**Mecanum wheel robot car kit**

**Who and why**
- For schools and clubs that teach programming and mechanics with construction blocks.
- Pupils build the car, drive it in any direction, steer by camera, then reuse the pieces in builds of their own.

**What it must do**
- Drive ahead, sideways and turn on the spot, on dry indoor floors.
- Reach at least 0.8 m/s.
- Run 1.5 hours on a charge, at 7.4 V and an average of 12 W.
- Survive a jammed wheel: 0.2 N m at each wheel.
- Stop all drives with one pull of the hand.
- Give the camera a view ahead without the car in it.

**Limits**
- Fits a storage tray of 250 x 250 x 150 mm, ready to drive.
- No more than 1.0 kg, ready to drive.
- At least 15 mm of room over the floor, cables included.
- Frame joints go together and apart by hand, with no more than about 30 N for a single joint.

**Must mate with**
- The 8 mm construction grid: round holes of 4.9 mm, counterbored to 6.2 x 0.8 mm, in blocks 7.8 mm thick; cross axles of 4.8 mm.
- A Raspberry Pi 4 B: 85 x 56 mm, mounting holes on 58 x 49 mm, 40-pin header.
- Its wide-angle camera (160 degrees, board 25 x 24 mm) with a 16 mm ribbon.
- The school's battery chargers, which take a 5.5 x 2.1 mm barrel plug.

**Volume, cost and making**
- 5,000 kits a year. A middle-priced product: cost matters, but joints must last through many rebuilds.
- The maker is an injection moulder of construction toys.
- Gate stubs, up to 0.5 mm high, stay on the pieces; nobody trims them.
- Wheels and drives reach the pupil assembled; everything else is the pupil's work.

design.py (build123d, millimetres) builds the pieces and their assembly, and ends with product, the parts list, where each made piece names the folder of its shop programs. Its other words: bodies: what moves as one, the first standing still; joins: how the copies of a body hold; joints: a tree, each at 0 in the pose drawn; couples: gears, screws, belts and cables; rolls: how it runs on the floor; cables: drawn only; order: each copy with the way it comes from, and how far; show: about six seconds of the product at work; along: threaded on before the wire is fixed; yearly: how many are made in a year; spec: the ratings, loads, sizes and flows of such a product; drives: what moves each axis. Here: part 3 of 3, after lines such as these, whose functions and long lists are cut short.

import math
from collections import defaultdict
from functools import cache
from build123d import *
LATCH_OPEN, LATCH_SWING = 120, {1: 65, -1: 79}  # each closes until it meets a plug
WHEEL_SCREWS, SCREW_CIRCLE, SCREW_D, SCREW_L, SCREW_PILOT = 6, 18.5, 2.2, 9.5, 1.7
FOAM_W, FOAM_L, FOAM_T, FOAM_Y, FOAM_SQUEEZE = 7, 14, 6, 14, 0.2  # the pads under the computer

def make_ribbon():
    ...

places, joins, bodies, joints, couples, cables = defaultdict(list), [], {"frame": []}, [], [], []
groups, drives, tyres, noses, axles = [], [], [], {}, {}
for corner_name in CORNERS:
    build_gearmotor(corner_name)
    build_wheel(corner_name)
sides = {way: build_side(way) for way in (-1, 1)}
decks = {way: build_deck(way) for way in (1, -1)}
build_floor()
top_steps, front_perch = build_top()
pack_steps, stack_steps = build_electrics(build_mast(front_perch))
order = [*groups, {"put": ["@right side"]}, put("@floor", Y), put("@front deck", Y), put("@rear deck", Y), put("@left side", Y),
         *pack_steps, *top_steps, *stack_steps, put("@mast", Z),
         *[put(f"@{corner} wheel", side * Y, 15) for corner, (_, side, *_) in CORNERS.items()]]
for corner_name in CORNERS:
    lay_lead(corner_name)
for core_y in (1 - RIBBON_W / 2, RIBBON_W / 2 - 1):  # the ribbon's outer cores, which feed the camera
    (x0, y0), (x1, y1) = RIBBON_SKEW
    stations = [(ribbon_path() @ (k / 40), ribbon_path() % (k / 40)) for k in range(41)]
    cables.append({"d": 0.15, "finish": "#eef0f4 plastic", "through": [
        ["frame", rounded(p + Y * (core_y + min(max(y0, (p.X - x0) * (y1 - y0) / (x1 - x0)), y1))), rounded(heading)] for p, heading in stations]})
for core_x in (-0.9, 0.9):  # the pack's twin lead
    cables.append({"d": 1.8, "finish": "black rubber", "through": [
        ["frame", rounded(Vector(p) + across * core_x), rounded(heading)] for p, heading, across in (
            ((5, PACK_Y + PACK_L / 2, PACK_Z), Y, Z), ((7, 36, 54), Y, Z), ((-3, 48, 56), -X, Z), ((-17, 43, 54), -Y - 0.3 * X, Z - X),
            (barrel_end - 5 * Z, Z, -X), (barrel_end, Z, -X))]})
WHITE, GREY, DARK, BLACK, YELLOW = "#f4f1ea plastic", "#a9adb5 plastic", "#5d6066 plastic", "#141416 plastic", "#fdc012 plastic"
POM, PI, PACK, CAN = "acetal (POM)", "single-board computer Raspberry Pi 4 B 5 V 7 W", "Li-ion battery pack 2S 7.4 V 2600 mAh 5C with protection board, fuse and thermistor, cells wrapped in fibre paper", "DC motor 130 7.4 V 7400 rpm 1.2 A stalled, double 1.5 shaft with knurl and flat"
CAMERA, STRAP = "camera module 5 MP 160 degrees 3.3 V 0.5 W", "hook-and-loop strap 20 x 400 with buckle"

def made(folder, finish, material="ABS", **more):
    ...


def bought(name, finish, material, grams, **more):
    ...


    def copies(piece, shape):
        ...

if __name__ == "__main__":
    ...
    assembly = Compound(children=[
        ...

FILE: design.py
        *copies("Ribbon", make_ribbon()),  # Ribbon
    ])

product = {
    "name": "Mecanum robot car of construction beams",
    "yearly": 5000,
    "pieces": {
        "White beam 15": made("beam_15", WHITE),
        "Grey beam 13": made("beam_13", GREY),
        "Dark beam 13": made("beam_13", DARK),
        "Grey beam 11": made("beam_11", GREY),
        "Grey beam 9": made("beam_9", GREY),
        "Grey beam 7": made("beam_7", GREY),
        "Grey beam 5": made("beam_5", GREY),
        "Black beam 3": made("beam_3", BLACK),
        "Yellow beam 3": made("beam_3", "#fad81e plastic"),
        "L beam": made("l_beam", WHITE),
        "Cranked beam": made("cranked_beam", WHITE),
        "Skid beam": made("skid_beam", GREY),
        "Triangle": made("triangle", GREY),
        "Open frame": made("open_frame", GREY),
        "Fork": made("fork", BLACK),
        "Elbow": made("elbow", GREY, POM),
        "Black pin": made("short_pin", BLACK, POM),
        "Latch pin": made("latch_pin", BLACK, POM, flexible=True),
        "Short tan pin": made("short_pin", "#e6cf8e plastic", POM),
        "Blue pin": made("long_pin", "#0b4fd0 plastic", POM),
        "Deck pin": made("slit_pin", "#0b4fd0 plastic", POM),
        "Post pin": made("post_pin", "#0b4fd0 plastic", POM),
        "Tan pin": made("slit_pin", "#e6cf8e plastic", POM),
        "Grey eye pin": made("eye_pin", GREY, POM),
        "Black eye pin": made("eye_pin", BLACK, POM),
        "Red axle": made("red_axle", "#e02a1e plastic", POM),
        "Drive axle": made("drive_axle", DARK, POM),
        "Outer plate right-hand": made("outer_plate_right", YELLOW),
        "Outer plate left-hand": made("outer_plate_left", YELLOW),
        "Inner plate right-hand": made("inner_plate_right", YELLOW),
        "Inner plate left-hand": made("inner_plate_left", YELLOW),
        "Hub cap right-hand": made("hub_cap_right", "#0c0c0d plastic"),
        "Hub cap left-hand": made("hub_cap_left", "#0c0c0d plastic"),
        "Coupling": made("coupling", "#5e524b plastic"),
        "Wheel screw": {"bought": f"TAPPING {SCREW_D}x{SCREW_L}"},
        "Roller core": made("roller_core", "#f2f2f2 plastic", "PP"),
        "Roller tread": made("roller_tread", "black rubber", "TPE"),
        "Roller spindle": made("roller_spindle", "stainless steel", "stainless steel 304"),
        "Motor nose": made("motor_nose", GREY),
        "Motor cover": made("motor_cover", WHITE),
        "Lead relief": bought("strain relief moulded on a flat 6-way lead", "black rubber", "PVC", 0.1),
        "Ring gear": made("ring_gear", "#e8e4d4 plastic", "PA6"),
        "Output carrier": made("output_carrier", "#e8781e plastic", "PA6"),
        "Sun carrier": made("sun_carrier", "#e8e4d4 plastic", "PA6"),
        "Planet": made("planet", "white plastic", POM),
        "Input planet": made("input_planet", "white plastic", POM),
        "Pinion": made("pinion", "#e8e4d4 plastic", "PA6"),
        "Bulkhead": made("bulkhead", "#e8e4d4 plastic", "PA6"),
        "Motor can": bought(CAN, "zinc steel", "steel", 12),
        "Motor rotor": bought(CAN, "copper", "steel", 6),
        "Encoder magnet": bought("bonded ring magnet 13 x 1.8 with 1.5 D bore, 6 poles", "#303030 plastic", "ferrite", 0.9),
        "Encoder board": made("encoder_board", "#1c6b3a plastic", "FR4"),
        "Driver board": made("driver_board", "#2b7a44 plastic", "FR4"),
        "Header socket": bought("socket strip 2 x 20 at 2.54, 3 A", BLACK, "PA6", 2.5),
        "Motor socket": bought("keyed 6-way motor socket 2 A", "#c4c6ca plastic", "PA6", 0.8),
        "Motor plug": bought("keyed 6-way motor plug 2 A", "clear", "PC", 1),
        "Barrel jack": bought("barrel jack DC-005 5.5 x 2.1 with three lugs, high-current type, 8 A", BLACK, "PBT", 1.8),
        "Barrel plug": bought("angled barrel plug 5.5 x 2.1, 8 A", BLACK, "PVC", 3),
        "Computer board": bought(PI, "#256b3c plastic", "FR4", 22),
        "Processor": bought(PI, "nickel", "steel", 2),
        "Pin header": bought(PI, BLACK, "PA6", 2.5),
        "Ribbon socket": bought(PI, "#2a2a2a plastic", "PA6", 0.4),

        "Network socket": bought(PI, "nickel", "steel", 6),
        "USB socket": bought(PI, "nickel", "steel", 5),
        "Video socket": bought(PI, "nickel", "steel", 0.5),
        "Power socket": bought(PI, "nickel", "steel", 0.7),
        "Audio socket": bought(PI, BLACK, "PA6", 0.8),
        "Pack sleeve": bought(PACK, "#0f4fe0 plastic", "PVC", 2.1),
        "Pack paper": bought(PACK, "#33423d plastic", "card", 2.2),
        "Cells": bought(PACK, "nickel", "steel", 92),
        "Pack protection": bought(PACK, "#1c6b3a plastic", "FR4", 3),
        "Pack strap": bought("hook-and-loop strap 20 x 250", "#f2d92e fabric", "fabric", 2.5),
        "Foam pad": bought(f"double-sided foam tape {FOAM_L} x {FOAM_W} x {FOAM_T}, firm EVA of 60 Shore C", "black foam", "foam", 0.1),
        "Board strap": bought(STRAP, "#f2d92e fabric", "fabric", 4),
        "Buckle": bought(STRAP, BLACK, "acetal", 0.7),
        "Camera": bought(CAMERA, BLACK, "FR4", 7),
        "Camera socket": bought(CAMERA, "#d8d4cc plastic", "PA6", 0.4),
        "Camera tape": bought("double-sided foam tape 20 x 15 x 1.5", "white foam", "foam", 0.1),
        "Ribbon": bought("flat flexible ribbon cable 15 ways at 1 mm, 160 long", "#eef0f4 plastic", "PET", 1.5, flexible=True),
    },
    "bodies": bodies,
    "joins": joins,
    "joints": joints,
    "couples": couples,
    "drives": drives,
    "rolls": {"along": [1, 0, 0], "wheels": tyres},  # with its wheels driven against each other it also goes sideways and turns on the spot
    # Rails. 7.4 V (6 to 8.4), 6.2 A at most, from the pack by its twin lead and barrel plug to the driver's 8 A fuse and reverse-polarity switch.
    # Pulling the plug stops all drives: an ideal diode keeps the computer's own USB supply off this rail.
    # 7.4 V, 1.2 A stalled, to each motor from its own H-bridge (1.5 A, chopping at 1.33 A), by two wires of its lead and a resettable fuse
    # on the encoder board, which holds the running 0.5 A and opens on a jammed wheel. The controller reads the bridges' fault line and the pack's volts.
    # 5.1 V, 3 A, from the driver's converter, which runs up to 100% duty, through the 40-pin header to the computer, which feeds the camera by the ribbon.
    # 3.3 V, 0.1 A, from the driver's regulator to its controller, and by two wires of each lead to the encoder; two more bring A and B back.
    "cables": cables,
    "order": order,
    "show": [{"move": {"front latch": LATCH_SWING[1], "rear latch": LATCH_SWING[-1]}, "seconds": 0.6},
             {"move": {"roll": 260}, "seconds": 1.5}, {"move": {"roll": -130}, "seconds": 2}, {"move": {"roll": 0}, "seconds": 1.2},
             {"move": {"front latch": 0, "rear latch": 0}, "seconds": 0.6}],
    "spec": {"size": [223, 222.6, 129.7], "grams": 840, "volts": 7.4, "watts": 12, "run_hours": 1.5,
             "loads": [{"joint": drive["joint"], "newton_metres": drive["peak"]} for drive in drives]},
}
